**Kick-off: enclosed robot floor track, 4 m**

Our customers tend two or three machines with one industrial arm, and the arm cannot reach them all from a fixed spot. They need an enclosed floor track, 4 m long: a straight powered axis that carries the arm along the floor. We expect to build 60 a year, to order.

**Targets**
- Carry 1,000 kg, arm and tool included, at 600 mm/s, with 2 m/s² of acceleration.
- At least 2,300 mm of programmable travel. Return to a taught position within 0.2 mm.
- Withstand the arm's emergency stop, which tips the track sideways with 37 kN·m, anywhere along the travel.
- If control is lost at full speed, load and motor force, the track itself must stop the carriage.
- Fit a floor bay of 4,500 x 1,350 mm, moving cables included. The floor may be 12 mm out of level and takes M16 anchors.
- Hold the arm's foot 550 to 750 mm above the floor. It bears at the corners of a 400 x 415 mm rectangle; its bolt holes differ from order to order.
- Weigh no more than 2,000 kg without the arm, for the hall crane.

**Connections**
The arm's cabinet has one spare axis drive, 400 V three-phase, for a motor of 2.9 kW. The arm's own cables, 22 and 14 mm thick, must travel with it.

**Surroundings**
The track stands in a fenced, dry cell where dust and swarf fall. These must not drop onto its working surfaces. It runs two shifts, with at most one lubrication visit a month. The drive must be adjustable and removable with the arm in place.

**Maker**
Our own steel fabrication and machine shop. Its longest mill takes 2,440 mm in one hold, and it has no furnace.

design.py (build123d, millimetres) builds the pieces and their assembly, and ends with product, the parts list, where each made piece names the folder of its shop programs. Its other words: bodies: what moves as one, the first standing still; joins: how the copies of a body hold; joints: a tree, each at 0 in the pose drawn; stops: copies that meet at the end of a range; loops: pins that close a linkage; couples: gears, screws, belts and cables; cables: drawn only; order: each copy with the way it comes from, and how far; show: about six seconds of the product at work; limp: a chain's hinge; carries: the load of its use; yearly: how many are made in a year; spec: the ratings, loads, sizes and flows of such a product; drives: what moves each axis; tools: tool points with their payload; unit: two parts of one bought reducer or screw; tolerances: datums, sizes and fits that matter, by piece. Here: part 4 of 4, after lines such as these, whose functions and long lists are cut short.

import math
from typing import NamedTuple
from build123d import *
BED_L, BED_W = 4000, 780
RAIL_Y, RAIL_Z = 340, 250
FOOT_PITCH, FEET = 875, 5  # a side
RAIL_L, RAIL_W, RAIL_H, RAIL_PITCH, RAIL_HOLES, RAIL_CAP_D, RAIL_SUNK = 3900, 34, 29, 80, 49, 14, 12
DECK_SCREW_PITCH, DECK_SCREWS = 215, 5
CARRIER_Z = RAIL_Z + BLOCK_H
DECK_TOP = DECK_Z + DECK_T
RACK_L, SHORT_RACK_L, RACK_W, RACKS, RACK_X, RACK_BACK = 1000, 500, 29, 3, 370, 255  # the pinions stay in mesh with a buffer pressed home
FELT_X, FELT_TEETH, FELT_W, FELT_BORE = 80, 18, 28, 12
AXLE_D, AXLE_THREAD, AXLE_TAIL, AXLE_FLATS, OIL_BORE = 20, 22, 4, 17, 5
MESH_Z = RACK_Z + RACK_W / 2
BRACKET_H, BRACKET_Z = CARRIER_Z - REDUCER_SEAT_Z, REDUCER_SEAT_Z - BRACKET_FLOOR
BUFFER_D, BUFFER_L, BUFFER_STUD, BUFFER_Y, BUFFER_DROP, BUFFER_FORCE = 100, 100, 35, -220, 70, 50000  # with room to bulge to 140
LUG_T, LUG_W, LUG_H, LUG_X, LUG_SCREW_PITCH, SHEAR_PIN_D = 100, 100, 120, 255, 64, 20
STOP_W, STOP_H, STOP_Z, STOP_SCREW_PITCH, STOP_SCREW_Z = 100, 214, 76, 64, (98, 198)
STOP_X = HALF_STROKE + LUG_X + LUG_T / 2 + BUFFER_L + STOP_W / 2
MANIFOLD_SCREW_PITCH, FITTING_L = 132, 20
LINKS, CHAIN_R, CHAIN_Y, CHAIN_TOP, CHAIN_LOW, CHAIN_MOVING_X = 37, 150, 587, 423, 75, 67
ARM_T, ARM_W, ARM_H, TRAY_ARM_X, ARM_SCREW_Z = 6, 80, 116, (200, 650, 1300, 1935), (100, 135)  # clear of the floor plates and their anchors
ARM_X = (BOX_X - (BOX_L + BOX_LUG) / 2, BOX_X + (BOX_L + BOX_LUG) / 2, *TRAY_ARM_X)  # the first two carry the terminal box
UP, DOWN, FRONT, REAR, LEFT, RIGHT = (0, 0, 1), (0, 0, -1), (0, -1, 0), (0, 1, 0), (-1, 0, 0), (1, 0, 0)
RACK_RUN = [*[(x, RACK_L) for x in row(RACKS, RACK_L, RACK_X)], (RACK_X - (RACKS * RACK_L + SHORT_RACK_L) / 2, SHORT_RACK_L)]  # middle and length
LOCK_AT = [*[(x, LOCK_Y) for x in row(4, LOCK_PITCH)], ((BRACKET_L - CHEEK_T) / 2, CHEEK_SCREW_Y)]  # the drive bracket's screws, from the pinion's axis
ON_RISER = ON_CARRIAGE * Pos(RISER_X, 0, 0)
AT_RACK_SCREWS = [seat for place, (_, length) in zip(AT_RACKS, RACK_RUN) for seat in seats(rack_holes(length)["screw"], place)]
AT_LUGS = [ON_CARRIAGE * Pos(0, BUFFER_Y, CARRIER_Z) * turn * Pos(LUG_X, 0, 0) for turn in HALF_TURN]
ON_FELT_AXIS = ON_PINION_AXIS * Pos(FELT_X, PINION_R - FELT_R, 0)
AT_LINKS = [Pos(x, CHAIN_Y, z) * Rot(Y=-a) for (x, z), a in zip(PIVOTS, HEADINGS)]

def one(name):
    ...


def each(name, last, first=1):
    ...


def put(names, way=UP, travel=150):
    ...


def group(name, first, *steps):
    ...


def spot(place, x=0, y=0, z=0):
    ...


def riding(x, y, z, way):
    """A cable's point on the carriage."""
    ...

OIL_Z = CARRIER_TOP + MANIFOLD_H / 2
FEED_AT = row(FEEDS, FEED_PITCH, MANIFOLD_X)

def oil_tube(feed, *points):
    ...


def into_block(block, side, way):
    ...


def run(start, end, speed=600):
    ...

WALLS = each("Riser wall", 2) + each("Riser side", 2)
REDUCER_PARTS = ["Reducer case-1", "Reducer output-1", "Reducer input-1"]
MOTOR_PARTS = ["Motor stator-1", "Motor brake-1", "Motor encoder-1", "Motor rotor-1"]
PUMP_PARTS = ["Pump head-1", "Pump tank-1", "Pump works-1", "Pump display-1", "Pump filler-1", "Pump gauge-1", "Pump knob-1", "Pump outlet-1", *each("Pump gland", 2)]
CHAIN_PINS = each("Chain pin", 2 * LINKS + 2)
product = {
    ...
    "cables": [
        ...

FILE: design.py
        oil_tube(6, riding(FEED_AT[6] + 22, RAIL_Y + 12, OIL_Z - 2, RIGHT), riding(0, RAIL_Y, OIL_Z - 4, RIGHT), *into_block(1, 1, RIGHT)),
    ],
    "order": [
        group("bed", one("Front beam"), put(each("Cross member", FEET), REAR), put(one("Rear beam"), REAR),
              put(each("Long rail seat", 2) + one("Left rack seat")), put(each("Short rail seat", 2) + one("Right rack seat")), put(each("Stop pad", 2)),
              put(["Beam cap-1", "Beam cap-3"], LEFT), put(["Beam cap-2", "Beam cap-4"], RIGHT), put(each("Foot plate", 2 * FEET), UP, 200), put(each("Gusset", 4 * FEET), UP, 200)),
        {"put": ["@bed"]},
        *[group(f"floor plate {k}", [f"Floor plate-{k}"], put(each("Floor nut", 2 * k, 2 * k - 1))) for k in range(1, 2 * FEET + 1)],
        put(each("Levelling nut", 2 * FEET, FEET + 1)), put(each("Levelling screw", 2 * FEET)), put(each("Levelling nut", FEET), DOWN),
        put([f"@floor plate {k}" for k in range(1, 2 * FEET + 1)], DOWN),
        put(each("Hold-down washer", 4 * FEET)), put(each("Hold-down screw", 4 * FEET)),
        # rails and racks are clamped to their shoulders while their screws are tightened
        put(each("Guide rail", 2)), put(each("Rail screw", 2 * RAIL_HOLES)), put(each("Rail cap", 2 * RAIL_HOLES)),
        *[put([rack]) for rack in one("Short rack") + each("Rack", RACKS)], put(each("Rack screw", len(AT_RACK_SCREWS))), put(each("Rack dowel", 2 * len(RACK_RUN))),
        *[put([f"Guide block-{k}", f"Guide block-{k + 3}"], RIGHT, 2500) for k in (1, 2, 3)], put(each("Oil elbow", 6), RIGHT, 20),
        put(each("Stop block", 2)), put(each("Stop screw", 8), REAR), put(each("Stop pin", 4), REAR),
        put(each("Switch bracket", 3), REAR), put(each("Switch screw", 6), REAR),
        *[step for k in (1, 2, 3) for step in (group(f"switch {k}", [f"Switch-{k}"], put([f"Switch nut-{k}"])), put([f"@switch {k}"]))],
        put(each("Switch nut", 6, 4), DOWN),
        put(each("Cable clip", 5), REAR), put(each("Clip screw", 5), REAR), put(each("Cable clip", 7, 6), LEFT), put(each("Clip screw", 7, 6), LEFT),
        put(["Grommet-1"], FRONT), put(["Grommet-2"], REAR),
        # each lug goes back on the seat that it was reamed with; its screws are run in loosely, and tightened once its pins are driven
        group("front carrier", one("Front carrier"), put(["Shoulder bar-1"], DOWN), put(each("Shoulder screw", 4), DOWN),
              put(each("Buffer lug", 2), DOWN), put(each("Lug screw", 8)), put(each("Lug pin", 4)), put(["Buffer-1"], LEFT), put(["Buffer-2"], RIGHT),
              put(one("Trip dog"), DOWN), put(each("Dog screw", 2), DOWN)),
        put(["@front carrier"]),
        group("rear carrier", one("Rear carrier"), put(one("Rear shoulder bar"), DOWN), put(each("Shoulder screw", 8, 5), DOWN)),
        put(["@rear carrier"]), put(each("Block screw", 24)),
        group("bracket", one("Drive bracket"), put(one("Felt axle"), DOWN), put(one("Oil fitting")),
              put(one("Felt pinion"), DOWN), put(one("Axle washer"), DOWN), put(one("Axle clip"), LEFT, 40)),
        group("drive", REDUCER_PARTS, put(MOTOR_PARTS, LEFT), put(each("Motor screw", 4), LEFT, 300), put(one("Hub screw"), FRONT),
              put(one("Key"), RIGHT), put(one("Pinion"), DOWN), put(one("Pinion washer"), DOWN), put(one("Pinion screw"), DOWN),
              put(["@bracket"], DOWN, 200), put(each("Reducer screw", 4), DOWN)),
        {"put": ["@drive"], "path": [(0, -135, 0), (0, 0, 260)]},
        # with the right end cover off, a ring spanner reaches the bracket screws through the 50 high end of the carriage, so the mesh is reset with the arm on
        put(each("Bracket washer", len(LOCK_AT))), put(each("Bracket screw", len(LOCK_AT))), put(each("Draw screw", 2), REAR),
        group("push screw", one("Push screw"), put(one("Push nut"), FRONT)), put(["@push screw"], REAR),
        put(one("Distributor")), put(each("Distributor screw", 2)), put(["Power clip-1", "Signal clip-1"]), put(each("Clip screw", 9, 8)),
        put(each("Tube saddle", 2)), put(each("Saddle screw", 2)),
        group("spine", one("Spine"), put(each("Spine post", FEET), DOWN), put(each("Post foot", FEET), DOWN), put(each("Cover rib", 4) + each("Cover batten", 4))),
        put(["@spine"], UP, 300), put(each("Post screw", 4 * FEET), UP, 300),
        group("left end", ["End plate-1"], put(each("End post", 2), RIGHT)), put(["@left end"], LEFT), put(each("End screw", 4), LEFT),
        group("right end", ["End plate-2"], put(each("End post", 4, 3), LEFT)), put(["@right end"], RIGHT), put(each("End screw", 8, 5), RIGHT),
        group("deck", one("Deck"), put(each("Tube saddle", 5, 3), DOWN), put(each("Saddle screw", 5, 3), DOWN)),
        # the ring is closed on its clearance holes, run along the rails, tightened, and only then reamed from above and dowelled
        put(["Front side plate-1", "Rear side plate-1"]), put(["@deck"]), put(each("Deck screw", 2 * DECK_SCREWS)),
        *[{"put": each("Tie screw", last, last - 7), "path": [(0, 0, -130), (0, y, 0)]} for last, y in ((8, -200), (16, 200))], put(each("Side dowel", 4)),
        # the covers come off with the arm on; the drive is then unscrewed, drawn 30 inward onto timbers, and hoisted once the carriage is rolled off it
        {"put": ["Middle cover-1"], "path": [(-1600, 0, 0), (0, 0, 150)]}, put(each("End cover", 2)), put(each("Cover screw", 16)),
        group("riser", one("Riser base"), put(WALLS[:2]), put(WALLS[2:], UP, 250), put(each("Riser rib", 8), UP, 250), put(one("Riser top")), put(each("Robot pad", 4))),
        put(each("Riser dowel", 2)), put(["@riser"]), put(each("Riser screw", 4), UP, 60),
        put(one("Pump bracket")), put(each("Pump bracket screw", 2)), put(PUMP_PARTS, UP, 200), put(each("Pump screw", 2), REAR),
        put(each("Tray arm", len(ARM_X)), REAR), put(each("Arm screw", 2 * len(ARM_X)), REAR), put(one("Chain tray"), REAR), put(each("Tray screw", 2 * len(TRAY_ARM_X))),
        put(one("Chain bracket"), REAR), put(each("Chain bracket screw", 2), REAR, 300),
        group("box", one("Terminal box"), put(["Motor socket-1", "Encoder socket-1", "Pump socket-1", "Signal socket-1"], LEFT),
              {"put": each("Motor socket nut", 2), "path": [(25, 0, 0), (0, 0, 100)]}, {"put": each("Signal socket nut", 2), "path": [(25, 0, 0), (0, 0, 100)]},
              put(["Power gland-1", "Encoder gland-1", *each("Signal gland", 2)], RIGHT), put(each("Signal gland", 5, 3), FRONT),
              *[put([f"{name}-{k}"], way, 40) for k, way in ((1, REAR), (2, FRONT)) for name in ("Earth lug", "Lock washer", "Earth screw")],
              *[{"put": [name], "path": [(0, y, 0), (0, 0, 100)]} for name, y in (("Earth lug-5", -20), ("Earth nut-1", -20), ("Earth nut-2", 20))],
              put(one("Terminal strip")), put(each("Strip screw", 2))),
        put(["@box"]), put(each("Box screw", 4)),
        group("chain", one("Chain fixed end"), *[put([name], tuple(link.x_axis.direction), 70) for name, link in zip(each("Chain link", LINKS), AT_LINKS)],
              put(one("Chain moving end"), LEFT), put(CHAIN_PINS[::2], FRONT), put(CHAIN_PINS[1::2], REAR)),
        {"put": ["@chain"], "path": [(0, 0, 60), (0, 200, 0)]}, put(each("Chain screw", 4)),
        put(each("Cable clamp", 2)), put(each("Cable clamp", 4, 3)), put(each("Clamp plate", 2)), put(each("Clamp screw", 4)), put(each("Tray nut", 4), DOWN, 25),
        put(one("Terminal lid")), put(each("Lid screw", 4)),
        *[put([f"{name}-{k}"], way, 40) for k, way in ((3, REAR), (4, UP)) for name in ("Earth lug", "Lock washer", "Earth screw")],
    ],
    "show": [*run(0, 1200), *run(1200, -900), *run(-900, 0)],
    "spec": {
        "size": (BED_L, None, None), "volts": 400, "watts": 2900,
        "grams": 1450000,
        "flows": [{"of": "oil", "bar": 1, "bore": 2, "in": spot(ON_FELT_AXIS, z=BRACKET_Z + AXLE_THREAD + FITTING_L - 1),
                   "out": spot(ON_FELT_AXIS, 0, FELT_BORE / 2 - 1, MESH_Z + 2 * OIL_BORE)}],  # only the felt axle's passage; tubes and bought units carry the rest
        "loads": [  # an arm's emergency stop, as lift over one rail; the buffer's full force, on both its seats
            {"on": "Deck-1", "newtons": 47000, "way": UP, "at": spot(ON_RISER, 0, -RAIL_Y, DECK_TOP)},
            {"on": "Stop block-2", "newtons": BUFFER_FORCE, "way": RIGHT, "at": (STOP_X - STOP_W / 2, BUFFER_Y, CARRIER_Z - BUFFER_DROP)},
            {"on": "Buffer lug-2", "newtons": BUFFER_FORCE, "way": LEFT, "at": spot(AT_LUGS[1], LUG_T / 2, 0, -BUFFER_DROP)}],
    },
}
